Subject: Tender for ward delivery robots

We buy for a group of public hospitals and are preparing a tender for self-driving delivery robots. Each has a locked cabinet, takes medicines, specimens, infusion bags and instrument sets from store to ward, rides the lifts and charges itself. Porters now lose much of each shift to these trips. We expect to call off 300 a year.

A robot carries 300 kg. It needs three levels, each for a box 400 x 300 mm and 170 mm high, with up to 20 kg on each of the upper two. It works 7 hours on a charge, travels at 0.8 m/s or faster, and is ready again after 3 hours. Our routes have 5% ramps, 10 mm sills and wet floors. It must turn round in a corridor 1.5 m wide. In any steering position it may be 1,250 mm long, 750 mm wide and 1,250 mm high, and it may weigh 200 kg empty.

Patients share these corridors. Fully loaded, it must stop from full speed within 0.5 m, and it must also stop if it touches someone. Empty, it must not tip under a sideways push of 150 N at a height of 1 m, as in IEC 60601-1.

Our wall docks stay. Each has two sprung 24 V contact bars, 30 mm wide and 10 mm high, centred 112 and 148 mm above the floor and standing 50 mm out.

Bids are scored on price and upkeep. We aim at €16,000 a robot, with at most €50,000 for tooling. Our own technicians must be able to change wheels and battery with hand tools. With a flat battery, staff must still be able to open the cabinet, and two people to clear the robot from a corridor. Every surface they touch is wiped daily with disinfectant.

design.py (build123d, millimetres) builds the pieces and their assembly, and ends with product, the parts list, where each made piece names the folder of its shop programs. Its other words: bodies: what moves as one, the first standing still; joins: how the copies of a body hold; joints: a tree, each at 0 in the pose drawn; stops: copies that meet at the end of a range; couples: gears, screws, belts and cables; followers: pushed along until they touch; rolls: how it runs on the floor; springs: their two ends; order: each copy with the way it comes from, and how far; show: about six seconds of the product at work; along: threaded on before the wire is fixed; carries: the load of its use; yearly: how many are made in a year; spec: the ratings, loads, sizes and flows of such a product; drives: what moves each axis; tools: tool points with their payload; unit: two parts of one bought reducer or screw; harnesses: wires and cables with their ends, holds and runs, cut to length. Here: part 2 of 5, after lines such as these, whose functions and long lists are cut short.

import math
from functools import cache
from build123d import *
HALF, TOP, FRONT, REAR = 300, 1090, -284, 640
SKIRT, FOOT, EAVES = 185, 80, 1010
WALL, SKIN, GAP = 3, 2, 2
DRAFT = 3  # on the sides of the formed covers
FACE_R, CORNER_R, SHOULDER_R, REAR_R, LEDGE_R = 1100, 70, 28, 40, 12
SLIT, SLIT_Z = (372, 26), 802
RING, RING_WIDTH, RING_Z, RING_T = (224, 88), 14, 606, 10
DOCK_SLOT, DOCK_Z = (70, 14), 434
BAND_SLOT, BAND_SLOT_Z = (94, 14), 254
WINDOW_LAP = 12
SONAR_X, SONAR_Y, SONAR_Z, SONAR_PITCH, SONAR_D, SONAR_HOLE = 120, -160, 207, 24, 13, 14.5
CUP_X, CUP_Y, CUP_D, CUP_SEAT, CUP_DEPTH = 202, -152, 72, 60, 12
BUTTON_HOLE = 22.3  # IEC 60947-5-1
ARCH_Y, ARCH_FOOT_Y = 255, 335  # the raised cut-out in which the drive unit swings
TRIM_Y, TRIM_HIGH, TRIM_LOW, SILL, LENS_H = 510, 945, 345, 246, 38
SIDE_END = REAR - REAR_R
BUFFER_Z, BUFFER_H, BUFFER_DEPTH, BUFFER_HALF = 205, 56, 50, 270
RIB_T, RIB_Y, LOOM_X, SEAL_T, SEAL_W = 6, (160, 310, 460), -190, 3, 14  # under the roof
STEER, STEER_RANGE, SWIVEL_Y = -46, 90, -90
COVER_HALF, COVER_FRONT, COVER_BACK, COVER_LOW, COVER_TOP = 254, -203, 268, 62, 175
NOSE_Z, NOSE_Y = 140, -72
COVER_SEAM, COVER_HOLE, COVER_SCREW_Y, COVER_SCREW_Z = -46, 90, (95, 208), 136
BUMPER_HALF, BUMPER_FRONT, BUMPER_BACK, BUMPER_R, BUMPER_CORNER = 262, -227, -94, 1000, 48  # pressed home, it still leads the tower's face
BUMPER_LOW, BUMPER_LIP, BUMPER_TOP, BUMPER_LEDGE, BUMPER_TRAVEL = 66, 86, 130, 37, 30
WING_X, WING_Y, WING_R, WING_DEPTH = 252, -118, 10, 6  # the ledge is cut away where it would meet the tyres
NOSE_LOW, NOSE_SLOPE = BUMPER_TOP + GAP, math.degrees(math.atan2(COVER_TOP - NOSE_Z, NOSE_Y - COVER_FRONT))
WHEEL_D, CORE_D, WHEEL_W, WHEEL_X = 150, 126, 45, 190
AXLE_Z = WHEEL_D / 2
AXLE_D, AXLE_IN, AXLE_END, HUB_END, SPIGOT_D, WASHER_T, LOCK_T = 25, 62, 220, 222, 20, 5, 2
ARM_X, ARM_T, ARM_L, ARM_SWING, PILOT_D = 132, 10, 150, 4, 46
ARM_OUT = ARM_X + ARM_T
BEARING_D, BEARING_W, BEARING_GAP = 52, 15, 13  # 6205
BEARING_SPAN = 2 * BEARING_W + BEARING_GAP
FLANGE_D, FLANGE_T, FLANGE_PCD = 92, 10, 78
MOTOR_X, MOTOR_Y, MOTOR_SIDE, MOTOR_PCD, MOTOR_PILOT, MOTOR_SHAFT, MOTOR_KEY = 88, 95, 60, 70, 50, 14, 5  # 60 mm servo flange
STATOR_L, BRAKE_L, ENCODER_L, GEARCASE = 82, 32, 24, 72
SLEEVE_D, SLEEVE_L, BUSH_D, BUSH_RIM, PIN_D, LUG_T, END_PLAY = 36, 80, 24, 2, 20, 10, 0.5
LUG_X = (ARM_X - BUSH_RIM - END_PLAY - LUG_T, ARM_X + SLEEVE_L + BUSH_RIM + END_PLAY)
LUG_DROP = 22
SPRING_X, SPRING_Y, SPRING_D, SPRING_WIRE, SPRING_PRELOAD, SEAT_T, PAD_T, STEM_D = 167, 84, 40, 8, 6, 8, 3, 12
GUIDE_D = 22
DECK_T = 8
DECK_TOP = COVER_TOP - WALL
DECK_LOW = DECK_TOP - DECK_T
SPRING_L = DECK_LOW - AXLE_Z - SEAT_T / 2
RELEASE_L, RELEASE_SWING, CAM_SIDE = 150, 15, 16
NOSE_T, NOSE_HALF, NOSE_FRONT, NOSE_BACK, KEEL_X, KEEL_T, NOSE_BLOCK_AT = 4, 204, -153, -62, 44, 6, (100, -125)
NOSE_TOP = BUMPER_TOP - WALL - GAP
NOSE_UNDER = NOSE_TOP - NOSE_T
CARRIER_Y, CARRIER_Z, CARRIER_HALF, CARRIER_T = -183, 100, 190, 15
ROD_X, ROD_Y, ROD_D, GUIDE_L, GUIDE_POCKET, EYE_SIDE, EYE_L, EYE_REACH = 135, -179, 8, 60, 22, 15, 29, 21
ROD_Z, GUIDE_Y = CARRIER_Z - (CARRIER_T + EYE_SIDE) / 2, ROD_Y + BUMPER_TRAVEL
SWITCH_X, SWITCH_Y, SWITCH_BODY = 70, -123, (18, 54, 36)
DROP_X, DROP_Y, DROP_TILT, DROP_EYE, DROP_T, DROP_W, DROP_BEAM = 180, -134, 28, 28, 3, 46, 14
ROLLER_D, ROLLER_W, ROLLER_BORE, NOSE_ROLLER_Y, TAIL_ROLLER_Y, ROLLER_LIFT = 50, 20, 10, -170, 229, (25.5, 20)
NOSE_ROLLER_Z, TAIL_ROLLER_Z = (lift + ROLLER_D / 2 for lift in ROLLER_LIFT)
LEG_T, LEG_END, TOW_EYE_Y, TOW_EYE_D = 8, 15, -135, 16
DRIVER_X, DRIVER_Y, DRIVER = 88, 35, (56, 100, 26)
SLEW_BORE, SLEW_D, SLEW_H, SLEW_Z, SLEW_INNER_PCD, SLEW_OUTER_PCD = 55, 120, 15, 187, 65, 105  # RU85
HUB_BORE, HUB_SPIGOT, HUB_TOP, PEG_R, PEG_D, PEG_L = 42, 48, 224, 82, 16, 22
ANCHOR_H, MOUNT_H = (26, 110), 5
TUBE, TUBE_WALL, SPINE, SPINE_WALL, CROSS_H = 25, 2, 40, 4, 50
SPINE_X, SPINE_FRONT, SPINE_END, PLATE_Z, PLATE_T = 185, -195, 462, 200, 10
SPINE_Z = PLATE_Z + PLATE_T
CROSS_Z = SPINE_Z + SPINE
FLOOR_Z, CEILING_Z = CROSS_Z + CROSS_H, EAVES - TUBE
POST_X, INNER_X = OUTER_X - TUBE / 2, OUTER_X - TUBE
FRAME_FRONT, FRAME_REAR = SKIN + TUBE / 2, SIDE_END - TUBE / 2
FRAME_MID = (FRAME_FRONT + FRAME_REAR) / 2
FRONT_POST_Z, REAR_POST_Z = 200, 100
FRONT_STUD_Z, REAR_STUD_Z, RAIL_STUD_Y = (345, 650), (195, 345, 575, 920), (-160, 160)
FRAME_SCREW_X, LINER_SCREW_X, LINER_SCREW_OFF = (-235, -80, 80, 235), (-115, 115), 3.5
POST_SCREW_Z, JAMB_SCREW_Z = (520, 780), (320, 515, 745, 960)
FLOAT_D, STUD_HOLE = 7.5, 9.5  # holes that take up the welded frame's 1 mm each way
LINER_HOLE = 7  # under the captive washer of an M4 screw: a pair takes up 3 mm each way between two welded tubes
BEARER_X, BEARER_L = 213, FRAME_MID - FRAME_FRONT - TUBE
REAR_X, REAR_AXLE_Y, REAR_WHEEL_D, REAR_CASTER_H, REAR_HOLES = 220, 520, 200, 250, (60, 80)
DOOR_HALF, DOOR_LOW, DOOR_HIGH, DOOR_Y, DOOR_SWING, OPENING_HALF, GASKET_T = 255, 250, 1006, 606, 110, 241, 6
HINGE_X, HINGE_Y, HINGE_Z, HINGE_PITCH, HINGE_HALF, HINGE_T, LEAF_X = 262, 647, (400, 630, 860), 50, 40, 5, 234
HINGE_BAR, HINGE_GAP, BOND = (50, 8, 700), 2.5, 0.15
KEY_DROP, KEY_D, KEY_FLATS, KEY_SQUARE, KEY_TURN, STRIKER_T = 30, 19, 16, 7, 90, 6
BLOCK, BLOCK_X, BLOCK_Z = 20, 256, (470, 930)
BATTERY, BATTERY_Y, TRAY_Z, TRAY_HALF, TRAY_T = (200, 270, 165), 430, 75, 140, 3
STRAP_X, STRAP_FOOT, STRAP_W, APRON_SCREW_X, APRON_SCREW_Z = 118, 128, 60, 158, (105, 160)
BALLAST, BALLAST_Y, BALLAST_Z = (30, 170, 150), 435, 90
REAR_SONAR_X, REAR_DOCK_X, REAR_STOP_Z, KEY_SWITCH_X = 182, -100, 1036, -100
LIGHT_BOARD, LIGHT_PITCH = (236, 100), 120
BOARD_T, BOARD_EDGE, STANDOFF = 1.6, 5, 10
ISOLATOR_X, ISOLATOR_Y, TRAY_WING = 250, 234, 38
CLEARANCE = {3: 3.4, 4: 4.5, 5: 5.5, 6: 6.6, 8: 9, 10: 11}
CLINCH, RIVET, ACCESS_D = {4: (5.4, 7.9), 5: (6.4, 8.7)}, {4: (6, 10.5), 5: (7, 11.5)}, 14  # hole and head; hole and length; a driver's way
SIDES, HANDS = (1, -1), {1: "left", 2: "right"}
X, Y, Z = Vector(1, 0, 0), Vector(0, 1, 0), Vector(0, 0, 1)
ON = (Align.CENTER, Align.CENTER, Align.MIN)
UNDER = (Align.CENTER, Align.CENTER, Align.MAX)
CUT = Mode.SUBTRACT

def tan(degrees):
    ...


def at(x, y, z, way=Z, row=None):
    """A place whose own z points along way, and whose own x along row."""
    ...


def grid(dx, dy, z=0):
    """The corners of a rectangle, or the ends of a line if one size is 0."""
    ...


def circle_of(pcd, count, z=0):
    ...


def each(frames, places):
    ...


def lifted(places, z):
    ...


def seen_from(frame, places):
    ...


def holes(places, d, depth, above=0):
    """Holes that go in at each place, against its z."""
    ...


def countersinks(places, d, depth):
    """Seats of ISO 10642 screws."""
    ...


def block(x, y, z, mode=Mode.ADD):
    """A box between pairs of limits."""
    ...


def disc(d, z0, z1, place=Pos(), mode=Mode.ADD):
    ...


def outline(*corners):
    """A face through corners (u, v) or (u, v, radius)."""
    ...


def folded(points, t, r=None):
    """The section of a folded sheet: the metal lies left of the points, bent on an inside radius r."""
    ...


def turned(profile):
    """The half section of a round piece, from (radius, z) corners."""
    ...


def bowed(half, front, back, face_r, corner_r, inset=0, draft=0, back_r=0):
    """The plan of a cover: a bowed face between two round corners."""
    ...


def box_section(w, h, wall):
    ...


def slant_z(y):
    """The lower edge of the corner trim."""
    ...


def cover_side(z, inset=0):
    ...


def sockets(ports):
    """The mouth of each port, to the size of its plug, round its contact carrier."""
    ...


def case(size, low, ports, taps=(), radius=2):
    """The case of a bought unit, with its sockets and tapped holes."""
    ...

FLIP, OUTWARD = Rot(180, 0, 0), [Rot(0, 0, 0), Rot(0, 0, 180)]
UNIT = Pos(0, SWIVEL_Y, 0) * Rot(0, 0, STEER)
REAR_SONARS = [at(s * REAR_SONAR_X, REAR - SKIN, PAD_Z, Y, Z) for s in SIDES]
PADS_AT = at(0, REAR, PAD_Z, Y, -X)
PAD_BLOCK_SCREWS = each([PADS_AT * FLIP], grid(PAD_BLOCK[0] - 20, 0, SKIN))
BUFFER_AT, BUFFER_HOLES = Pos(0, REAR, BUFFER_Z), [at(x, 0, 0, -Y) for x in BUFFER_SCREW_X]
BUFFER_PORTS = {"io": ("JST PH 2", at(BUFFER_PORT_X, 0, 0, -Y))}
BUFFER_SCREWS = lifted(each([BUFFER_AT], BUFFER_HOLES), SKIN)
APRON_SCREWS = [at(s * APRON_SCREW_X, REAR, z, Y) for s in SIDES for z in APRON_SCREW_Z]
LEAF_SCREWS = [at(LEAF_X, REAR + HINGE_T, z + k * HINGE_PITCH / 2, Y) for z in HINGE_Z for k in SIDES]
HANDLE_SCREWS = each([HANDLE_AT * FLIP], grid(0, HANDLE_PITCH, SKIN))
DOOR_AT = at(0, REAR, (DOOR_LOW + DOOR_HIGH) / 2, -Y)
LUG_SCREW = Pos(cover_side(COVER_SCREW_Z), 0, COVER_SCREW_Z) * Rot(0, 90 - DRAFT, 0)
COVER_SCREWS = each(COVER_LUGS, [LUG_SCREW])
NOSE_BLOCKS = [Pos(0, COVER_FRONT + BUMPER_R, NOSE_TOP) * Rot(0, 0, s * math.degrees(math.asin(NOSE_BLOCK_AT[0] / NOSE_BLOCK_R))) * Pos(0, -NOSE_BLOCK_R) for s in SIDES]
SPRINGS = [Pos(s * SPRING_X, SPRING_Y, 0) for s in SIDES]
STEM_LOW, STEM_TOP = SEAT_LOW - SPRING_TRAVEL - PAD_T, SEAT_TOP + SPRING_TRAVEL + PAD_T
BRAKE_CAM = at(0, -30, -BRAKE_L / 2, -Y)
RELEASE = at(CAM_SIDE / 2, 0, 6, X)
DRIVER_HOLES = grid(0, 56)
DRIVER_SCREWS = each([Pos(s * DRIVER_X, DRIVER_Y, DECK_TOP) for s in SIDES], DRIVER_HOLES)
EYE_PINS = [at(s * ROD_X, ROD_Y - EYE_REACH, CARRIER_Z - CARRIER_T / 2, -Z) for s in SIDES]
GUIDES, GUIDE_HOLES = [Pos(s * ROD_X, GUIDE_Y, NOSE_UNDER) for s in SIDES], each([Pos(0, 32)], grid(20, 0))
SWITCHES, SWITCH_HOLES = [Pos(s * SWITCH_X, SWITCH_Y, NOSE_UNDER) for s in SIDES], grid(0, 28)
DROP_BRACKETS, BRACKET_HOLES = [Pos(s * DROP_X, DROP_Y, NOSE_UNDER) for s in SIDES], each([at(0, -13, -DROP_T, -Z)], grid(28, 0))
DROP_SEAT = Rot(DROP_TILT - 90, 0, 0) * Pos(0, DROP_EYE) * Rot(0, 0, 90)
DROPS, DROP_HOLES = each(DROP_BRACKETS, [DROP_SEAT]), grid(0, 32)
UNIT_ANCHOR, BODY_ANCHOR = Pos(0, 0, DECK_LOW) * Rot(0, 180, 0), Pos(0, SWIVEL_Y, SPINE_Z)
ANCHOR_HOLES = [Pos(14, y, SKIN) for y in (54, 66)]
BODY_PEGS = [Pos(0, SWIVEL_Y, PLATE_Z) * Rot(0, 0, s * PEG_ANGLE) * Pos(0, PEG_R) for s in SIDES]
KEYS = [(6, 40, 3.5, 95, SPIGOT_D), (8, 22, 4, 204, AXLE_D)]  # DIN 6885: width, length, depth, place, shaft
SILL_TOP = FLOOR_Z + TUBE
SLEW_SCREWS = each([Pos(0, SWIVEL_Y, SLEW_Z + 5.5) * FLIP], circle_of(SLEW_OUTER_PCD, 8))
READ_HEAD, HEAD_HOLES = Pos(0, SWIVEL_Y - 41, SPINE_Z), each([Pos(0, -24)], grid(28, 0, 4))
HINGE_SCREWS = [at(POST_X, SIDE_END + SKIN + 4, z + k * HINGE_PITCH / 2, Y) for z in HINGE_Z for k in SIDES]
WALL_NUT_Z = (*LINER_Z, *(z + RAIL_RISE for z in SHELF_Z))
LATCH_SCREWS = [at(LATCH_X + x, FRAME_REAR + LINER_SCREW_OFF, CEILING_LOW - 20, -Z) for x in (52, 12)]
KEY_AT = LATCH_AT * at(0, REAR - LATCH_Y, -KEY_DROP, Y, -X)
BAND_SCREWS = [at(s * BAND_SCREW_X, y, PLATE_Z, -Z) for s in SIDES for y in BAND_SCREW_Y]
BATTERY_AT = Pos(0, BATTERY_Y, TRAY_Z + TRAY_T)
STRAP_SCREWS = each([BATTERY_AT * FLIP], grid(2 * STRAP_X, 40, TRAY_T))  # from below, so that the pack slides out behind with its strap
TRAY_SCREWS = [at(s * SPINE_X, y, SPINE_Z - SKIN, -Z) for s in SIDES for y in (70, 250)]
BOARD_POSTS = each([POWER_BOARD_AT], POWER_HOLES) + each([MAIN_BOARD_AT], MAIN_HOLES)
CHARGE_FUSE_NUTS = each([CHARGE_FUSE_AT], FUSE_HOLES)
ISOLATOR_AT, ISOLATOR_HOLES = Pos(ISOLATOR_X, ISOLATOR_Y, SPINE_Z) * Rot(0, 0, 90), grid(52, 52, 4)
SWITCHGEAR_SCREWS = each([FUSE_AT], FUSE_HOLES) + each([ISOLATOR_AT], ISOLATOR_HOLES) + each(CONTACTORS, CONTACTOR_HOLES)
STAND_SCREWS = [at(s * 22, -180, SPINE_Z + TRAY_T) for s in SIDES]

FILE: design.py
def make_roof_seal():  # closed-cell sponge, squeezed by a third against the tower shell
    x, z, r = HALF - 0.5, TOP - 0.5, SHOULDER_R - 0.5
    half = [(x - SEAL_W, z - SEAL_W, r - SEAL_W), (x - SEAL_W, EAVES + 0.5, 1), (x, EAVES + 0.5, 1), (x, z, r)]
    with BuildPart() as p:
        extrude(Plane.XZ * outline(*half, *[(-u, *rest) for u, *rest in half[::-1]]), SEAL_T)
    return p.part


@cache
def cover_body(inset=0, low=COVER_LOW):
    """The drive unit's form: a drafted tub whose bowed nose slopes back under the tower."""
    slope, top = (NOSE_Y - COVER_FRONT) / (COVER_TOP - NOSE_Z), COVER_TOP - inset
    nose = COVER_FRONT + inset * math.hypot(1, slope)
    knee = (COVER_FRONT + inset - nose + slope * NOSE_Z - tan(DRAFT) * COVER_LOW) / (slope - tan(DRAFT))
    lean = lambda z: inset + (z - COVER_LOW) * tan(DRAFT)
    bow = Axis((0, COVER_FRONT + BUMPER_R, 0), Z)
    section = outline((COVER_FRONT + lean(low), low), (COVER_FRONT + lean(knee), knee, 32 - inset), (nose + (top - NOSE_Z) * slope, top, 28 - inset),
                      (COVER_BACK + 50, top), (COVER_BACK + 50, low))
    with BuildPart(mode=Mode.PRIVATE) as p:
        revolve((Plane.YZ * section).rotate(bow, -40), bow, 80)
        for plane, half in ((Plane.XZ, COVER_HALF), (Plane.YZ, COVER_BACK)):
            extrude(plane * outline(*[(s * (half - lean(z)), z) for s, z in ((1, 0), (1, 200), (-1, 200), (-1, 0))]), 400, both=True, mode=Mode.INTERSECT)
        rim = [e for e in p.edges() if e.center().Z > low + 1 and (abs(e.center().X) > COVER_HALF - 20 or e.center().Y > COVER_BACK - 20)]
        fillet(rim, 22 - inset)
    return p.part


COVER_SLOTS = [(2 * (y - COVER_SEAM) + d, d) for y, d in ((0, COVER_HOLE), (PEG_R, PEG_D + 2))]


def make_drive_cover():
    """Slotted for hub and peg: lifted by 2 mm, it slides off backward while the unit stands crosswise."""
    with BuildPart() as p:
        add(cover_body())
        add(cover_body(WALL, COVER_LOW - 10), mode=CUT)
        split(bisect_by=Plane.XZ.offset(-COVER_SEAM), keep=Keep.BOTTOM)
        with BuildSketch(Plane.XY.offset(COVER_TOP)), Locations((0, COVER_SEAM)):
            for slot in COVER_SLOTS:
                SlotOverall(*slot, rotation=90)
        extrude(amount=-WALL - 1, mode=CUT)
        holes(COVER_SCREWS, CLEARANCE[6], WALL + 1, 1)
    return p.part


def make_nose_cover():
    """The bumper slides under its rim, and it comes off forward over the bumper."""
    with BuildPart() as p:
        add(cover_body())
        add(cover_body(WALL, COVER_LOW - 10), mode=CUT)
        block((-HALF, HALF), (BUMPER_FRONT, COVER_SEAM - 1), (NOSE_LOW, SKIRT), Mode.INTERSECT)
    return p.part


def bumper_plan(inset):
    return bowed(BUMPER_HALF, BUMPER_FRONT, BUMPER_BACK + 60, BUMPER_R, BUMPER_CORNER, inset, back_r=BUMPER_CORNER)


def rail_inset(z):
    """How far the bumper's rail stands behind the foot of its lip."""
    return 3 + (z - BUMPER_LIP - 6) * tan(DRAFT)


def bumper_body(inset=0, low=BUMPER_LOW):
    """A round-topped rail over a narrow lip."""
    rows = [*[(z, (z - BUMPER_LOW) * tan(DRAFT)) for z in (low, BUMPER_LIP - inset / 4)], *[(z, rail_inset(z)) for z in (BUMPER_LIP + 6 - inset / 4, BUMPER_TOP - inset)]]
    with BuildPart(mode=Mode.PRIVATE) as p:
        loft([Pos(0, 0, z) * bumper_plan(inset + lean) for z, lean in rows], ruled=True)
        fillet(p.faces().sort_by(Axis.Z)[-1].edges(), 9 - inset)
    return p.part


def make_bumper():
    with BuildPart() as p:
        add(bumper_body())
        add(bumper_body(WALL, BUMPER_LOW - 10), mode=CUT)
        extrude(Pos(0, 0, BUMPER_TOP) * bumper_plan(BUMPER_LEDGE), 10, both=True, mode=CUT)
        relief = outline((WING_X, 0), (-WING_X, 0), (-WING_X, WING_Y, WING_R), (WING_X, WING_Y, WING_R))
        extrude(Pos(0, 0, BUMPER_TOP) * relief, WING_DEPTH, both=True, mode=CUT)
        split(bisect_by=Plane.XZ.offset(-BUMPER_BACK), keep=Keep.TOP)
    return p.part


# ---- Windows, lights and deck fittings
def window(w, h):
    """A tinted pane, bent to the inside of the tower's face."""
    r = FACE_R - WALL
    angle = math.degrees(w / r)
    bow = Axis((0, r, 0), Z)
    with BuildPart() as p:
        revolve((Plane.YZ * outline((0, -h / 2), (SKIN, -h / 2), (SKIN, h / 2), (0, h / 2))).rotate(bow, -angle / 2), bow, angle)
    return p.part


def make_slit_window():
    return window(SLIT[0] + 2 * WINDOW_LAP, SLIT[1] + 2 * WINDOW_LAP)


def make_dock_window():
    return window(DOCK_SLOT[0] + 2 * WINDOW_LAP, DOCK_SLOT[1] + 2 * WINDOW_LAP)


def make_band_window():
    return window(BAND_SLOT[1] + 2 * WINDOW_LAP, BAND_SLOT[0] + 2 * WINDOW_LAP)


def make_light_ring():
    with BuildPart() as p:
        with BuildSketch():
            SlotOverall(*(v - 2 * BOND for v in RING))
            SlotOverall(*(v - 2 * RING_WIDTH for v in RING), mode=CUT)
        extrude(amount=RING_T)
    return p.part


def make_ring_centre():
    with BuildPart() as p:
        with BuildSketch():
            SlotOverall(*(v - 2 * (RING_WIDTH + BOND) for v in RING))
        extrude(amount=RING_T + 2)
        holes(each([FLIP], grid(LIGHT_PITCH, 0)), 3, 9.5)
    return p.part


def make_indicator_lens():
    with BuildPart() as p:
        ends = (TRIM_Y, SIDE_END - 1)
        extrude(Plane.YZ * outline(*[(y, slant_z(y) - GAP) for y in ends], *[(y, slant_z(y) - LENS_H) for y in ends[::-1]]), WALL / 2, both=True)
    return p.part


CUP_OUTSIDE = [(CUP_SEAT / 2 - 1, -CUP_DEPTH - WALL), (CUP_SEAT / 2, 1 - CUP_DEPTH - WALL), (CUP_SEAT / 2, 0), (CUP_D / 2, 0), (CUP_D / 2, 1.5), (CUP_D / 2 - 1.5, 3)]
CUP_INSIDE = [(CUP_SEAT / 2 - 2, 3), (CUP_SEAT / 2 - WALL, 2), (CUP_SEAT / 2 - WALL, -CUP_DEPTH), (BUTTON_HOLE / 2, -CUP_DEPTH), (BUTTON_HOLE / 2, -CUP_DEPTH - WALL)]


def make_button_cup():
    with BuildPart() as p:
        revolve(turned(CUP_OUTSIDE + CUP_INSIDE))
    return p.part


# ---- Sheet covers of the cabinet
def make_side_panel():
    edge, end = TRIM_Y - 1, SIDE_END - 1
    with BuildPart() as p:
        extrude(Plane.YZ * outline((GAP, SKIRT, 2), (ARCH_Y, SKIRT, 25), (ARCH_FOOT_Y, FOOT, 12), (end, FOOT), (end, slant_z(end) - LENS_H - 1), (edge, slant_z(edge) - LENS_H - 1),
                                   (edge, TRIM_HIGH + 1), (end - 10, EAVES - GAP - 3), (end - 10, EAVES - GAP), (GAP, EAVES - GAP)), SKIN / 2, both=True)
    return p.part


def corner_trim(s):
    with BuildPart() as p:
        with BuildSketch(Plane.XY.offset(SILL)):
            with Locations((s * (HALF - REAR_R), SIDE_END)):
                Circle(REAR_R)
                Circle(REAR_R - SKIN, mode=CUT)
            with Locations((s * (HALF - REAR_R + HINGE_GAP), SIDE_END)):
                Rectangle(REAR_R, REAR_R, align=(Align.MIN if s > 0 else Align.MAX, Align.MIN), mode=Mode.INTERSECT)
        extrude(amount=EAVES - GAP - SILL)
        wing = outline((SIDE_END, SILL), (SIDE_END, EAVES - GAP), (SIDE_END - 4, EAVES - GAP), (TRIM_Y, TRIM_HIGH), (TRIM_Y, TRIM_LOW), (SIDE_END - 4, SILL))
        extrude(Plane.YZ.offset(s * (HALF - SKIN / 2)) * wing, SKIN / 2, both=True)
    return p.part


def make_left_corner_trim():
    return corner_trim(1)


def make_right_corner_trim():
    return corner_trim(-1)


def make_apron():
    with BuildPart() as p:
        extrude(Pos(0, 0, FOOT) * folded([(HALF, TRIM_Y), (HALF, REAR), (-HALF, REAR), (-HALF, TRIM_Y)], SKIN, REAR_R - SKIN), SILL - GAP - FOOT)
        split(bisect_by=Plane.XZ.offset(-SIDE_END), keep=Keep.BOTTOM)
        holes(APRON_SCREWS + PAD_BLOCK_SCREWS + BUFFER_SCREWS, CLEARANCE[5], SKIN)
        holes([BUFFER_AT * BUFFER_PORTS["io"][1]], ACCESS_D, 0, SKIN)
        holes(CHARGE_FUSE_NUTS, CLEARANCE[4], 4 + SKIN)
        holes(each(REAR_SONARS, grid(SONAR_PITCH, 0, SKIN)), SONAR_HOLE, SKIN)
        with BuildSketch(PADS_AT):
            RectangleRounded(64, 56, 5)
            with Locations((-REAR_DOCK_X, 0)):
                SlotOverall(56, 12)
        extrude(amount=-SKIN, mode=CUT)
    return p.part


BUFFER_TAPS = [(BUFFER_HOLES, 5, 10)]


def make_rear_buffer():  # a safety edge with closed ends; its rail and contact strip are inside
    h = BUFFER_H / 2
    with BuildPart() as p:
        extrude(Plane.YZ * outline((0, -h, 2), (BUFFER_DEPTH, -h, h - 2), (BUFFER_DEPTH, h, h - 2), (0, h, 2)), BUFFER_HALF, both=True)
        holes(*BUFFER_TAPS[0])
        sockets(BUFFER_PORTS)
    return p.part


def pan(w, h, depth, t):
    """A tray with four folded edges, its outer face on z = 0."""
    with BuildPart(mode=Mode.PRIVATE) as p:
        for plane, a, b in ((Plane.XZ, w / 2, h / 2), (Plane.YZ, h / 2, w / 2)):
            extrude(plane * folded([(-a, depth), (-a, 0), (a, 0), (a, depth)], t), b - 2.5 * t, both=True)
    return p.part


def key_section(play=0):
    """The double D of a 19 mm cam lock."""
    with BuildSketch(mode=Mode.PRIVATE) as s:
        Circle((KEY_D + play) / 2)
        Rectangle(KEY_FLATS + play, 2 * KEY_D, mode=Mode.INTERSECT)
    return s.sketch


def make_door():
    with BuildPart() as p:
        add(pan(2 * DOOR_HALF, DOOR_HIGH - DOOR_LOW, REAR - DOOR_Y, SKIN))
        holes(seen_from(DOOR_AT, LEAF_SCREWS), CLEARANCE[5], HINGE_T + SKIN)
        holes(seen_from(DOOR_AT, HANDLE_SCREWS), CLEARANCE[5], SKIN)
        extrude(DOOR_AT.inverse() * KEY_AT * key_section(0.4), SKIN, both=True, mode=CUT)
    return p.part


# ---- Drive unit: welded frame
def make_unit_deck():
    half = [(120, -56, 10), (200, -40, 15), (226, 20, 15), (226, 236, 20)]
    with BuildPart() as p:
        extrude(outline(*half, *[(-x, y, r) for x, y, r in half[::-1]]), -DECK_T)
        holes([Pos()], HUB_SPIGOT + 0.4, DECK_T)
        holes(circle_of(SLEW_INNER_PCD, 8), CLEARANCE[5], DECK_T)
        holes(each([Pos(0, 0, -DECK_TOP) * UNIT_ANCHOR], ANCHOR_HOLES), 4, DECK_T + SKIN)
        holes([Pos(s * MOTOR_X, 195) for s in SIDES] + [Pos(0, 125)], 44, DECK_T)
        holes([Pos(0, PEG_R)], CLEARANCE[8], DECK_T)
        countersinks(SPRINGS, 8, DECK_T)
        countersinks(lifted(DRIVER_SCREWS, -DECK_TOP), 4, DECK_T)
    return p.part


def make_pivot_lug():
    with BuildPart() as p:
        extrude(outline((-22, -LUG_DROP, 10), (22, -LUG_DROP, 10), (36, DECK_LOW - AXLE_Z), (-36, DECK_LOW - AXLE_Z)), LUG_T / 2, both=True)
        holes([Pos(0, 0, LUG_T / 2)], PIN_D, LUG_T)
        holes([at(0, -LUG_DROP, 0, -Y)], 5, LUG_DROP)
    return p.part


def make_cover_lug():
    with BuildPart() as p:
        edge = [(cover_side(z, WALL), z) for z in (COVER_SCREW_Z + 12, COVER_SCREW_Z - 10)]
        extrude(Plane.XZ * outline((204, DECK_LOW), (226, DECK_LOW), *edge, (226, edge[1][1], 5)), LUG_T / 2, both=True)
        holes([LUG_SCREW], 5, WALL + 14)
    return p.part


def make_keel():
    with BuildPart() as p:
        extrude(Plane.YZ * outline((-140, NOSE_TOP), (NOSE_BACK, NOSE_TOP), (-16, 148, 10), (-16, DECK_LOW), (-56, DECK_LOW), (-140, NOSE_TOP + 12, 5)), KEEL_T / 2, both=True)
    return p.part


def make_nose_plate():
    half = [(NOSE_HALF, NOSE_FRONT, 5), (NOSE_HALF, DROP_Y + 6, 5), (ROD_X + 15, NOSE_BACK, 5)]
    with BuildPart() as p:
        extrude(Pos(0, 0, NOSE_UNDER) * outline(*half, *[(-x, y, r) for x, y, r in half[::-1]]), NOSE_T)
        holes(each(GUIDES, GUIDE_HOLES), 4, 0, NOSE_T)
        holes(each(SWITCHES, SWITCH_HOLES), CLEARANCE[4], 0, NOSE_T)
        holes(each(DROP_BRACKETS, BRACKET_HOLES), 4, DROP_T + NOSE_T)
        holes(NOSE_BLOCKS, CLEARANCE[6], NOSE_T)
    return p.part


def make_drop_bracket():  # aims its sensor under the bumper at the floor 300 ahead of the axle
    leg = DROP_EYE + 12
    with BuildPart() as p:
        extrude(Plane.YZ * folded([(leg * math.sin(math.radians(DROP_TILT)), -leg * math.cos(math.radians(DROP_TILT))), (0, 0), (NOSE_FRONT - DROP_Y, 0)], DROP_T), DROP_W / 2, both=True)
        holes(BRACKET_HOLES, CLEARANCE[4], DROP_T)
        holes(each([DROP_SEAT], DROP_HOLES), 4, DROP_T)
        holes([DROP_SEAT], DROP_BEAM, DROP_T)
    return p.part


def make_nose_leg():  # carries an anti-tip roller; a strap through the eyes of both legs tows and steers a dead robot
    y, z = NOSE_ROLLER_Y, NOSE_ROLLER_Z
    with BuildPart() as p:
        extrude(Plane.YZ * outline((NOSE_FRONT + 5, NOSE_UNDER), (NOSE_FRONT + 48, NOSE_UNDER), (TOW_EYE_Y + LEG_END, z - LEG_END, 14), (y - LEG_END, z - LEG_END, 12),
                                   (y - LEG_END, z + LEG_END, 12), (NOSE_FRONT + 5, z + 2 * LEG_END, 10)), LEG_T / 2, both=True)
        holes([at(LEG_T / 2, TOW_EYE_Y, z, X)], TOW_EYE_D, LEG_T)
        holes([at(LEG_T / 2, y, z, X)], 8, LEG_T)
    return p.part


def make_tail_leg():
    y, z = TAIL_ROLLER_Y, TAIL_ROLLER_Z
    with BuildPart() as p:
        extrude(Plane.YZ * outline((y - 45, DECK_LOW), (y, DECK_LOW), (y + 15, z - LEG_END, 12), (y - 12, z - LEG_END, 12)), LEG_T / 2, both=True)
        holes([at(LEG_T / 2, y, z, X)], 8, LEG_T)
    return p.part


def make_anti_tip_roller():  # runs clear of the floor, and lands when the robot heels while its unit stands crosswise
    half = [(ROLLER_BORE / 2 + 0.03, 0.1), (10, 0.1), (12, 1.5), (ROLLER_D / 2, 1.5, 4)]
    with BuildPart() as p:
        revolve(turned(half + [(r, ROLLER_W - z, *rest) for r, z, *rest in half[::-1]]))
    return p.part


# ---- Drive unit: swing arms and wheels
def make_swing_arm():
    nose, tail = FLANGE_D / 2 + 3, SLEEVE_D / 2 + 12
    lean = math.asin((nose - tail) / ARM_L)
    flank = [(x + r * math.sin(lean), r * math.cos(lean)) for x, r in ((0, nose), (ARM_L, tail))]
    with BuildPart() as p:
        with BuildSketch():
            with BuildLine():
                for s in SIDES:
                    Line(*[(x, s * y) for x, y in flank])
                for (x, y), tip in zip(flank, (-nose, ARM_L + tail)):
                    ThreePointArc((x, y), (tip, 0), (x, -y))
            make_face()
        extrude(amount=ARM_T)
        holes([Pos()], PILOT_D, 0, ARM_T)
        holes(circle_of(FLANGE_PCD, 4), CLEARANCE[6], 0, ARM_T)
        holes([Pos(ARM_L, 0)], SLEEVE_D + 0.3, 0, ARM_T)
    return p.part


def make_pivot_sleeve():
    with BuildPart() as p:
        disc(SLEEVE_D, 0, SLEEVE_L)
        holes([Pos(0, 0, SLEEVE_L)], BUSH_D, SLEEVE_L)
    return p.part


def make_spring_seat():
    with BuildPart() as p:
        with BuildSketch():
            add(outline((ARM_OUT - SPRING_X, -24), (20, -24, 10), (20, 24, 10), (ARM_OUT - SPRING_X, 24)))
            SlotOverall(STEM_D + 4, STEM_D + 2, rotation=90, mode=CUT)
        extrude(amount=SEAT_T / 2, both=True)
    return p.part


def ring(bore, d, length):
    with BuildPart() as p:
        disc(d, 0, length)
        holes([Pos(0, 0, length)], bore, length)
    return p.part


BUSH_BORE, BUSH_L = PIN_D + 0.1, 20  # the bore closes by 0.05 as it is pressed in
BUSH_OUTSIDE = [(17, -BUSH_RIM), (17, 0), (BUSH_D / 2 + 0.03, 0), (BUSH_D / 2 + 0.03, BUSH_L - 1), (BUSH_D / 2 - 0.35, BUSH_L)]


def make_pivot_bush():
    with BuildPart() as p:
        revolve(turned(BUSH_OUTSIDE + [(BUSH_BORE / 2, BUSH_L), (BUSH_BORE / 2, -BUSH_RIM)]))
    return p.part


PIN_L, PIN_R = round(LUG_X[1] + LUG_T - LUG_X[0]), PIN_D / 2 - 0.02
PIN_OUTSIDE = [(PIN_R - 1, 0), (PIN_R, 1), (PIN_R, PIN_L - 1), (PIN_R - 1, PIN_L)]


def make_pivot_pin():
    with BuildPart() as p:
        revolve(turned(PIN_OUTSIDE + [(0, PIN_L), (0, 0)]))
    return p.part


HOUSING_L = BEARING_SPAN + 3
HOUSING_OUTSIDE = [(FLANGE_D / 2 - 0.5, 0), (FLANGE_D / 2, 0.5), (FLANGE_D / 2, FLANGE_T), (32, FLANGE_T), (32, HOUSING_L - 1), (31, HOUSING_L)]
HOUSING_INSIDE = [(22, HOUSING_L), (22, BEARING_SPAN), (BEARING_D / 2, BEARING_SPAN), (BEARING_D / 2, 0.8), (BEARING_D / 2 + 0.5, 0)]


def make_bearing_housing():
    with BuildPart() as p:
        revolve(turned(HOUSING_OUTSIDE + HOUSING_INSIDE))
        holes(circle_of(FLANGE_PCD, 4), CLEARANCE[6], 0, FLANGE_T)
    return p.part


def make_inner_spacer():
    return ring(AXLE_D + 0.3, 31, BEARING_GAP)


def make_outer_spacer():
    return ring(45, BEARING_D - 0.3, BEARING_GAP)


# From the collar's outer face: the spigot slides into the reducer, the bearing seat is k5, the wheel slides on.
AXLE_TAP = (10, 22)
AXLE_INBOARD = [(SPIGOT_D / 2 - 1, AXLE_IN - ARM_OUT), (SPIGOT_D / 2 - 0.02, AXLE_IN + 1 - ARM_OUT), (SPIGOT_D / 2 - 0.02, -4), (15.5, -4)]
AXLE_OUTBOARD = [(15.5, 0), (AXLE_D / 2 + 0.005, 0), (AXLE_D / 2 + 0.005, BEARING_SPAN - 1), (AXLE_D / 2 - 0.02, BEARING_SPAN),
                 (AXLE_D / 2 - 0.02, AXLE_END - 1 - ARM_OUT), (AXLE_D / 2 - 1, AXLE_END - ARM_OUT)]


def make_axle():
    with BuildPart() as p:
        revolve(turned(AXLE_INBOARD + AXLE_OUTBOARD + [(0, AXLE_END - ARM_OUT), (0, AXLE_IN - ARM_OUT)]))
        for w, length, depth, place, shaft in KEYS:
            with BuildSketch(at(shaft / 2 - depth, 0, place - ARM_OUT, X, Z)):
                SlotOverall(length, w)
            extrude(amount=depth, mode=CUT)
        holes([Pos(0, 0, AXLE_END - ARM_OUT)], *AXLE_TAP)
    return p.part


def make_key(w, length):
    with BuildPart() as p:
        with BuildSketch():
            SlotOverall(length, w)
        extrude(amount=min(w, 7))
    return p.part


HUB_NOSE, HUB_FACE, KEYWAY_TO = ARM_OUT + BEARING_SPAN - WHEEL_X, HUB_END - WHEEL_X, AXLE_D / 2 + 3.3
CORE_OUTSIDE = [(16.7, HUB_NOSE), (20, 0), (CORE_D / 2, 0), (CORE_D / 2, WHEEL_W)]
CORE_INSIDE = [(55, WHEEL_W), (50, HUB_FACE), (AXLE_D / 2, HUB_FACE), (AXLE_D / 2, HUB_NOSE)]


def make_wheel_core():
    with BuildPart() as p:
        revolve(turned(CORE_OUTSIDE + CORE_INSIDE))
        block((0, KEYWAY_TO), (-KEYS[1][0] / 2, KEYS[1][0] / 2), (HUB_NOSE, HUB_FACE), CUT)
    return p.part


def make_wheel_washer():
    return ring(CLEARANCE[10], 40, WASHER_T)


def make_tyre():  # non-marking
    with BuildPart() as p:
        revolve(turned([(CORE_D / 2, 0), (WHEEL_D / 2, 0, 6), (WHEEL_D / 2, WHEEL_W, 6), (CORE_D / 2, WHEEL_W)]))
    return p.part


GUIDE_LENGTH, STEM_L = DECK_LOW - STEM_LOW, STEM_TOP - STEM_LOW
HEAD_TAP, STEM_TAP = (8, 18), (6, 15)
GUIDE_OUTSIDE = [(STEM_D / 2 - 0.5, 0), (STEM_D / 2, 0.5), (STEM_D / 2, STEM_L), (GUIDE_D / 2, STEM_L), (GUIDE_D / 2, GUIDE_LENGTH)]


def make_spring_guide():
    with BuildPart() as p:
        revolve(turned(GUIDE_OUTSIDE + [(0, GUIDE_LENGTH), (0, 0)]))
        holes([Pos(0, 0, GUIDE_LENGTH)], *HEAD_TAP)
        holes([FLIP], *STEM_TAP)
    return p.part


def make_arm_buffer():
    return ring(STEM_D + 0.2, GUIDE_D, PAD_T)


def make_arm_spring():
    return ring(SPRING_D - 2 * SPRING_WIRE, SPRING_D, SPRING_L)


# ---- Drive unit: reducer, motor and their driver
REDUCER_INPUT = at(MOTOR_Y, 0, MOTOR_X - ARM_X, X)
CROWN_Z = MOTOR_X - ARM_X + 15.1
REDUCER_TAPS = [(circle_of(FLANGE_PCD, 4), 6, 14), (each([REDUCER_INPUT], circle_of(MOTOR_PCD, 4)), 5, 12)]


def make_reducer_case():
    half = GEARCASE / 2
    with BuildPart() as p:
        block((-half, half), (-half, half), (MOTOR_X - ARM_X - half, MOTOR_X - ARM_X + half))
        fillet(p.edges().filter_by(Axis.Z), 5)
        disc(FLANGE_D, MOTOR_X - ARM_X + half, 0)
        disc(PILOT_D - 0.05, 0, 4)
        disc(62, half - MOTOR_Y, -15, REDUCER_INPUT)
        with BuildSketch(REDUCER_INPUT):
            RectangleRounded(MOTOR_SIDE + 4, MOTOR_SIDE + 4, 5)
        extrude(amount=-15)
        holes([Pos()], 35, ARM_X, 4)
        disc(60, CROWN_Z - 0.1, CROWN_Z + 10.1, mode=CUT)
        holes([REDUCER_INPUT], 30, MOTOR_Y)
        disc(50, -56.1, -33.9, REDUCER_INPUT, CUT)
        holes([REDUCER_INPUT], MOTOR_PILOT, 4)
        for tapped in REDUCER_TAPS:
            holes(*tapped)
    return p.part


def make_reducer_output():
    inner = MOTOR_X - ARM_X - GEARCASE / 2
    with BuildPart() as p:
        disc(34.9, inner, 4)
        disc(59, CROWN_Z, CROWN_Z + 10)
        holes([Pos()], SPIGOT_D, -inner, 4)
        block((0, SPIGOT_D / 2 + 2.8), (-KEYS[0][0] / 2, KEYS[0][0] / 2), (inner, 4), CUT)
    return p.part


def make_reducer_input():
    with BuildPart() as p:
        disc(29.9, 5, MOTOR_Y - 17.7)
        disc(49, 34, 56)
        disc(MOTOR_SHAFT, 5, 32, mode=CUT)
        block((0, MOTOR_SHAFT / 2 + 2.3), (-MOTOR_KEY / 2, MOTOR_KEY / 2), (5, 32), CUT)
    return p.part


STATOR_LEAD, BRAKE_LEAD, ENCODER_LEAD = at(0, 36, -55), at(0, 45, -8), at(0, 53, -6)


def make_motor_stator():
    with BuildPart() as p:
        with BuildSketch():
            RectangleRounded(MOTOR_SIDE, MOTOR_SIDE, 4)
        extrude(amount=-STATOR_L)
        with Locations(*grid(MOTOR_SIDE, MOTOR_SIDE, -8)):
            Box(21, 21, STATOR_L, align=UNDER, mode=CUT)
        disc(MOTOR_PILOT - 0.04, 0, 3)
        block((-10, 10), (29, 42), (-75, -55))
        holes(circle_of(MOTOR_PCD, 4), CLEARANCE[5], 8)
        holes([Pos()], MOTOR_SHAFT + 0.1, STATOR_L, 3)
        disc(37, 12 - STATOR_L, -12, mode=CUT)
    return p.part


def make_motor_rotor():
    with BuildPart() as p:
        disc(MOTOR_SHAFT, -STATOR_L - BRAKE_L - 12, 30)
        disc(36, 12.2 - STATOR_L, -12.2)
        block((0, MOTOR_SHAFT / 2 + 2), (-MOTOR_KEY / 2, MOTOR_KEY / 2), (8, 28))  # DIN 6885 key
    return p.part


def make_motor_brake():
    with BuildPart() as p:
        disc(58, -BRAKE_L, 0)
        block((-6, 6), (26, 49), (-22, -8))
        disc(20, -6, 0, BRAKE_CAM)
        holes([BRAKE_CAM], 10.1, 10)
        holes([Pos()], MOTOR_SHAFT + 0.1, BRAKE_L)
    return p.part


CAM_TAPS = [([RELEASE], 6, CAM_SIDE)]


def make_brake_cam():  # lifts the brake's armature, and stays there past centre
    with BuildPart() as p:
        Box(CAM_SIDE, CAM_SIDE, 12, align=ON)
        disc(10, -9.9, 0)
        holes(*CAM_TAPS[0])
    return p.part


def make_release_handle():  # its knob lies under the rim of the drive cover
    with BuildPart() as p:
        disc(6, -10, 0)
        disc(8, 0, RELEASE_L - 10)
        with Locations((0, 0, RELEASE_L - 10)):
            Sphere(10)
    return p.part


def make_motor_encoder():
    with BuildPart() as p:
        disc(56, -ENCODER_L, 0)
        fillet(p.edges().sort_by(Axis.Z)[0], 4)
        block((-6, 6), (25, 58), (-18, -6))
        holes([Pos()], MOTOR_SHAFT + 0.1, 14)
    return p.part


DRIVER_PORTS = {"power": ("XT90", at(-DRIVER[0] / 2, 12, 0, -X)), "control": ("Micro-Fit 2x6", at(-DRIVER[0] / 2, -30, 0, -X)),
                "motor": ("MR60", at(-15, DRIVER[1] / 2, 0, Y)), "brake": ("Micro-Fit 2x1", at(2, DRIVER[1] / 2, 0, Y)), "encoder": ("Micro-Fit 2x4", at(17, DRIVER[1] / 2, 0, Y))}
DRIVER_TAPS = [(lifted(DRIVER_HOLES, DRIVER[2] / 2), 4, DRIVER[2])]


def make_servo_driver():
    return case(DRIVER, -DRIVER[2] / 2, DRIVER_PORTS, DRIVER_TAPS)


# ---- Casters
REAR_AXLE = at(0, 0, REAR_WHEEL_D / 2 - REAR_CASTER_H, X)


def make_rear_fork():
    drop = REAR_CASTER_H - REAR_WHEEL_D / 2 + 16
    with BuildPart() as p:
        with BuildSketch():
            RectangleRounded(*(v + 22 for v in REAR_HOLES), 8)
        extrude(amount=-4)
        for s in SIDES:
            extrude(Plane.YZ.offset(s * 26.5) * outline((-29, -4), (29, -4), (15, -drop, 12), (-15, -drop, 12)), 2, both=True)
        disc(12, -28, 28, REAR_AXLE)
        for z in (28.5, -34.5):
            disc(19, z, z + 6, REAR_AXLE)
        holes(grid(*REAR_HOLES), CLEARANCE[8], 4)
    return p.part


def make_rear_wheel():
    half = [(6.05, 24.2), (20, 24.2), (24, 8), (78, 8), (82, 20), (REAR_WHEEL_D / 2, 20, 8)]
    with BuildPart() as p:
        revolve(turned(half + [(r, -z, *rest) for r, z, *rest in half[::-1]]))
    return p.part


# ---- Bumper works
def make_bumper_carrier():
    half = [(CARRIER_HALF, BUMPER_FRONT), (CARRIER_HALF, CARRIER_Y), (SWITCH_X - 15, CARRIER_Y), (SWITCH_X - 35, CARRIER_Y - 15, 12)]
    with BuildPart() as p:
        extrude(Pos(0, 0, CARRIER_Z) * bumper_plan(WALL + rail_inset(CARRIER_Z + CARRIER_T / 2)), CARRIER_T / 2, both=True)
        extrude(outline(*half, *[(-x, *rest) for x, *rest in half[::-1]]), BUMPER_TOP, mode=Mode.INTERSECT)
        holes(EYE_PINS, 6, CARRIER_T)
    return p.part

def make_rod_eye():  # pins a rod to the carrier, so that a push on one corner rocks the bumper and never cocks the rod
    with BuildPart() as p:
        Box(EYE_SIDE, EYE_SIDE, EYE_L, align=UNDER)
        holes([Pos()], 6, EYE_REACH)
        holes([at(0, EYE_SIDE / 2, -EYE_REACH, Y)], ROD_D + 0.1, EYE_SIDE)
    return p.part


GUIDE_W, GUIDE_H, POCKET_D = 30, 45, 13
GUIDE_SLOT = (ROD_D + 0.6, ROD_D + 0.2)  # wide enough for the eyes to close in by 1.7 mm when one rod is home and the other out


def make_bumper_guide():
    mouth = at(0, 0, ROD_Z - NOSE_UNDER, -Y)
    with BuildPart() as p:
        block((-GUIDE_W / 2, GUIDE_W / 2), (0, GUIDE_L), (-GUIDE_H, 0))
        with BuildSketch(mouth):
            SlotOverall(*GUIDE_SLOT)
        extrude(amount=-GUIDE_L, mode=CUT)
        holes([mouth], POCKET_D, GUIDE_POCKET)
        holes(GUIDE_HOLES, CLEARANCE[4], GUIDE_H)
    return p.part


def make_bumper_rod():
    return make_shoulder_screw(ROD_D, GUIDE_L + BUMPER_TRAVEL)


BUMPER_SPRING_D, BUMPER_WIRE, BUMPER_SPRING_L = 11.5, 1, GUIDE_POCKET + BUMPER_TRAVEL


def make_bumper_spring():
    return ring(BUMPER_SPRING_D - 2 * BUMPER_WIRE, BUMPER_SPRING_D, BUMPER_SPRING_L)


SWITCH_TAPS, SWITCH_PORTS = [(SWITCH_HOLES, 4, 10)], {"io": ("JST PH 4", at(0, SWITCH_BODY[1] / 2, -18, Y))}
PLUNGER_L = BUMPER_TRAVEL + 20


def make_bumper_switch():
    with BuildPart() as p:
        add(case(SWITCH_BODY, -SWITCH_BODY[2], SWITCH_PORTS, SWITCH_TAPS))
        holes([at(0, -SWITCH_BODY[1] / 2, CARRIER_Z - NOSE_UNDER, -Y)], 7.1, PLUNGER_L - 1)
    return p.part


def make_switch_plunger():
    with BuildPart() as p:
        disc(7, 0, PLUNGER_L)
        fillet(p.edges().sort_by(Axis.Z)[0], 1)
    return p.part


DROP_PORTS = {"io": ("JST PH 3", at(0, 0, 16))}


def make_drop_sensor():
    with BuildPart() as p:
        add(case((18, 22, 16), 0, DROP_PORTS))
        block((-6, 6), (-21, 21), (0, 4))
        holes(DROP_HOLES, CLEARANCE[4], 0, 4)
    return p.part


# ---- Swivel
SLEW_TAPS = [(each([FLIP], circle_of(SLEW_INNER_PCD, 8)), 5, SLEW_H)]


def slew_race(r):
    return [(r, 0), (r, SLEW_H / 2 - 3), (r + 3, SLEW_H / 2), (r, SLEW_H / 2 + 3), (r, SLEW_H)]


def make_swivel_inner_ring():
    with BuildPart() as p:
        revolve(turned(slew_race(41) + [(SLEW_BORE / 2, SLEW_H), (SLEW_BORE / 2, 0)]))
        holes(*SLEW_TAPS[0])
    return p.part


def make_swivel_outer_ring():
    with BuildPart() as p:
        revolve(turned(slew_race(41.08) + [(SLEW_D / 2, SLEW_H), (SLEW_D / 2, 0)]))
        holes(circle_of(SLEW_OUTER_PCD, 8), CLEARANCE[5], 0, SLEW_H)
        holes(circle_of(SLEW_OUTER_PCD, 8), 9.5, 0, 5.5)
    return p.part


HUB_SEAT, HUB_L, HUB_PILOT = SLEW_Z - DECK_TOP, HUB_TOP - DECK_TOP, SLEW_BORE / 2 - 0.025
HUB_OUTSIDE = [(HUB_SPIGOT / 2 - 0.5, -6), (HUB_SPIGOT / 2, -5.5), (HUB_SPIGOT / 2, 0), (39, 0), (39, HUB_SEAT), (HUB_PILOT, HUB_SEAT), (HUB_PILOT, HUB_L - 1), (HUB_PILOT - 1, HUB_L)]
HUB_INSIDE = [(HUB_BORE / 2 + 1, HUB_L), (HUB_BORE / 2, HUB_L - 1), (HUB_BORE / 2, -5), (HUB_BORE / 2 + 1, -6)]


def make_swivel_hub():
    with BuildPart() as p:
        revolve(turned(HUB_OUTSIDE + HUB_INSIDE))
        holes(circle_of(SLEW_INNER_PCD, 8), CLEARANCE[5], 0, HUB_SEAT)
    return p.part


PEG_TAP = (8, 17)
PEG_OUTSIDE = [(PEG_D / 2 - 0.5, 0), (PEG_D / 2, 0.5), (PEG_D / 2, PEG_L)]


def make_stop_peg():
    with BuildPart() as p:
        revolve(turned(PEG_OUTSIDE + [(0, PEG_L), (0, 0)]))
        holes([FLIP], *PEG_TAP)
    return p.part


CODE_RING_AT, CODE_TAPS = UNIT * Pos(0, 0, HUB_TOP - 10), [([at(40, 0, 4, X)], 4, 13)]


def make_code_ring():
    with BuildPart() as p:
        add(ring(SLEW_BORE, 80, 8))
        holes(*CODE_TAPS[0])
    return p.part


HEAD_PORTS = {"io": ("JST PH 4", at(0, -9, 16))}


def make_read_head():
    with BuildPart() as p:
        block((-10, 10), (-18, 0), (0, 16))
        block((-19, 19), (-29, -16), (0, 4))
        holes(HEAD_HOLES, CLEARANCE[4], 4)
        sockets(HEAD_PORTS)
    return p.part


def cable_anchor(height):
    """A finger on the swivel's axis, to which the twisting bundles are tied."""
    with BuildPart() as p:
        extrude(Plane.XZ * folded([(-SKIN / 2, height + 12), (-SKIN / 2, 0), (22, 0)], SKIN), 80, both=True)
        extrude(Plane.YZ * outline((47, 0), (73, 0), (73, height + 10, 10), (-15, height + 10, 3), (-15, height - 10, 3), (47, height - 10, 4)), 30, both=True, mode=Mode.INTERSECT)
        with BuildSketch(Plane.YZ):
            with Locations((-8, height), (8, height)):
                SlotOverall(8, 3, rotation=90)
        extrude(amount=SKIN, both=True, mode=CUT)
        holes(ANCHOR_HOLES, CLEARANCE[4], SKIN)
    return p.part


def make_lower_anchor():
    return cable_anchor(ANCHOR_H[0])


def make_upper_anchor():
    return cable_anchor(ANCHOR_H[1])


# ---- Welded frame; a post's own +x looks outward
def stud_holes(places):
    """A panel stud's hole in the outer wall of a tube, and the nut driver's in the inner."""
    holes(places, STUD_HOLE, TUBE_WALL)
    holes(lifted(places, -TUBE / 2), 16, TUBE)


def make_spine():
    with BuildPart() as p:
        extrude(Plane.XZ.offset(-SPINE_END) * box_section(SPINE, SPINE, SPINE_WALL), SPINE_END - SPINE_FRONT)
        holes([at(0, s.position.Y, -SPINE / 2, -Z) for s in TRAY_SCREWS[:2]], 4, SPINE_WALL)
    return p.part


def make_cross_member():
    with BuildPart() as p:
        extrude(Plane.YZ * box_section(TUBE, CROSS_H, TUBE_WALL), INNER_X, both=True)
        holes([at(x, -TUBE / 2, 0, -Y) for x in FRAME_SCREW_X], RIVET[5][0], TUBE)
        holes([at(x, LINER_SCREW_OFF, CROSS_H / 2) for x in LINER_SCREW_X], RIVET[4][0], TUBE_WALL)
    return p.part


def make_top_rail():
    with BuildPart() as p:
        extrude(Plane.YZ * box_section(TUBE, TUBE, TUBE_WALL), INNER_X, both=True)
        holes([at(x, -TUBE / 2, 0, -Y) for x in FRAME_SCREW_X], RIVET[5][0], TUBE_WALL)
        holes([at(x, LINER_SCREW_OFF, -TUBE / 2, -Z) for x in (*LINER_SCREW_X, *(s.position.X for s in LATCH_SCREWS))], RIVET[4][0], TUBE_WALL)
        holes([at(s * BLOCK_X, 0, TUBE / 2) for s in SIDES], CLEARANCE[5], TUBE_WALL)
        holes([at(s * BLOCK_X, 0, 0) for s in SIDES], 12, TUBE)
    return p.part


def make_side_rail():
    with BuildPart() as p:
        extrude(Plane.XZ * box_section(TUBE, TUBE, TUBE_WALL), (FRAME_REAR - FRAME_FRONT - TUBE) / 2, both=True)
        stud_holes([at(TUBE / 2, y, 0, X) for y in RAIL_STUD_Y])
    return p.part


def corner_post(foot, studs, screws):
    with BuildPart() as p:
        extrude(box_section(TUBE, TUBE, TUBE_WALL), EAVES - foot)
        stud_holes([at(TUBE / 2, 0, z - foot, X) for z in studs])
        holes([at(0, TUBE / 2, z - foot, Y) for z in screws], RIVET[5][0], TUBE)
    return p.part


def make_front_post():
    return corner_post(FRONT_POST_Z, FRONT_STUD_Z, POST_SCREW_Z)


def make_rear_post():
    return corner_post(REAR_POST_Z, REAR_STUD_Z, (*JAMB_SCREW_Z, *(s.position.Z for s in HINGE_SCREWS)))


def make_floor_bearer():  # carries the floor beside the hatch
    with BuildPart() as p:
        extrude(box_section(TUBE, TUBE, TUBE_WALL), BEARER_L)
    return p.part


def make_liner_post():
    with BuildPart() as p:
        extrude(box_section(TUBE, TUBE, TUBE_WALL), CEILING_Z - SILL_TOP)
        holes([at(-TUBE / 2, 0, z - SILL_TOP, -X) for z in WALL_NUT_Z], RIVET[4][0], TUBE_WALL)
    return p.part


SLEW_RECESS, SLEW_REGISTER, SLEW_WINDOW = SLEW_Z + SLEW_H - PLATE_Z, SLEW_D + 0.06, 92


def make_swivel_plate():
    edge = SPINE_X + SPINE / 2 + 10
    half = [(60, SPINE_FRONT, 10), (110, -160, 10), (edge, -160, 6), (edge, -105, 6), (284, -105, 6), (284, -40, 6), (edge, -40, 6), (edge, 10, 6)]
    with BuildPart() as p:
        extrude(Pos(0, 0, PLATE_Z) * outline(*half, *[(-x, y, r) for x, y, r in half[::-1]]), PLATE_T)
        holes([BODY_ANCHOR], SLEW_WINDOW, PLATE_T)
        holes([at(0, SWIVEL_Y, PLATE_Z, -Z)], SLEW_REGISTER, SLEW_RECESS)
        holes(SLEW_SCREWS + STAND_SCREWS, 5, 2 * PLATE_T)
        holes(BAND_SCREWS, CLEARANCE[5], PLATE_T)
        holes(each([READ_HEAD], HEAD_HOLES) + each([BODY_ANCHOR], ANCHOR_HOLES), 4, 2 * PLATE_T)
        holes(BODY_PEGS, CLEARANCE[8], 0, PLATE_T)
    return p.part


def make_caster_pad():  # laps the spine's end, and butts against the rear cross member
    half, front, back = REAR_X - SPINE_X + SPINE / 2 - 8, SPINE_END - 60 - REAR_AXLE_Y, FRAME_REAR - TUBE / 2 - REAR_AXLE_Y
    with BuildPart() as p:
        extrude(outline((-half, front, 10), (half, front, 10), (half, back, 3), (-half, back, 3)), PLATE_T)
        holes(grid(*REAR_HOLES), 8, 0, PLATE_T)
    return p.part


def make_battery_tray():
    front, ear = FRAME_MID - TUBE / 2, REAR - SKIN
    with BuildPart() as p:
        extrude(Plane.XZ.offset(-front) * folded([(-TRAY_HALF, CROSS_Z), (-TRAY_HALF, TRAY_Z), (TRAY_HALF, TRAY_Z), (TRAY_HALF, CROSS_Z)], TRAY_T), front - SIDE_END)
        tab = extrude(Pos(0, 0, APRON_SCREW_Z[0] - 12) * folded([(APRON_SCREW_X + 12, ear), (TRAY_HALF - TRAY_T, ear), (TRAY_HALF - TRAY_T, SIDE_END)], TRAY_T), BUFFER_Z + BUFFER_H / 2 - APRON_SCREW_Z[0] + 12)
        mirror(tab, Plane.YZ)
        holes(APRON_SCREWS, CLINCH[5][0], SKIN + TRAY_T)
        holes(STRAP_SCREWS, CLEARANCE[5], TRAY_T)
    return p.part


def make_ballast_bar():  # against tipping; the feet of the battery's strap slide out under it
    with BuildPart() as p:
        Box(*BALLAST, align=ON)
    return p.part


def make_battery_strap():  # lies in the pack's waist
    w, h = BATTERY[0] / 2 - 1, BATTERY[2] - SKIN
    with BuildPart() as p:
        extrude(Plane.XZ * folded([(-STRAP_FOOT, 0), (-w, 0), (-w, h), (w, h), (w, 0), (STRAP_FOOT, 0)], SKIN), STRAP_W / 2, both=True)
        holes(seen_from(BATTERY_AT, STRAP_SCREWS), CLINCH[5][0], TRAY_T + SKIN)
    return p.part


def make_power_tray():  # its wing carries the isolator out to the left skirt
    low, tip = SPINE_Z - SKIN, ISOLATOR_X + TRAY_WING
    front, back = ISOLATOR_Y - TRAY_WING, ISOLATOR_Y + TRAY_WING
    with BuildPart() as p:
        extrude(Plane.YZ * folded([(36, low - 14), (36, low), (282, low), (282, low - 14)], SKIN), SPINE_X + 14, both=True)
        extrude(Pos(0, 0, low) * outline((SPINE_X, front), (tip, front, 8), (tip, back, 8), (SPINE_X, back)), SKIN)
        holes(TRAY_SCREWS, LINER_HOLE, SKIN)
        holes(SWITCHGEAR_SCREWS, CLINCH[4][0], 4 + SKIN)
        holes(BOARD_POSTS[:6], 4.2, STANDOFF + SKIN)
        holes([ISOLATOR_AT], 46, SKIN)
    return p.part
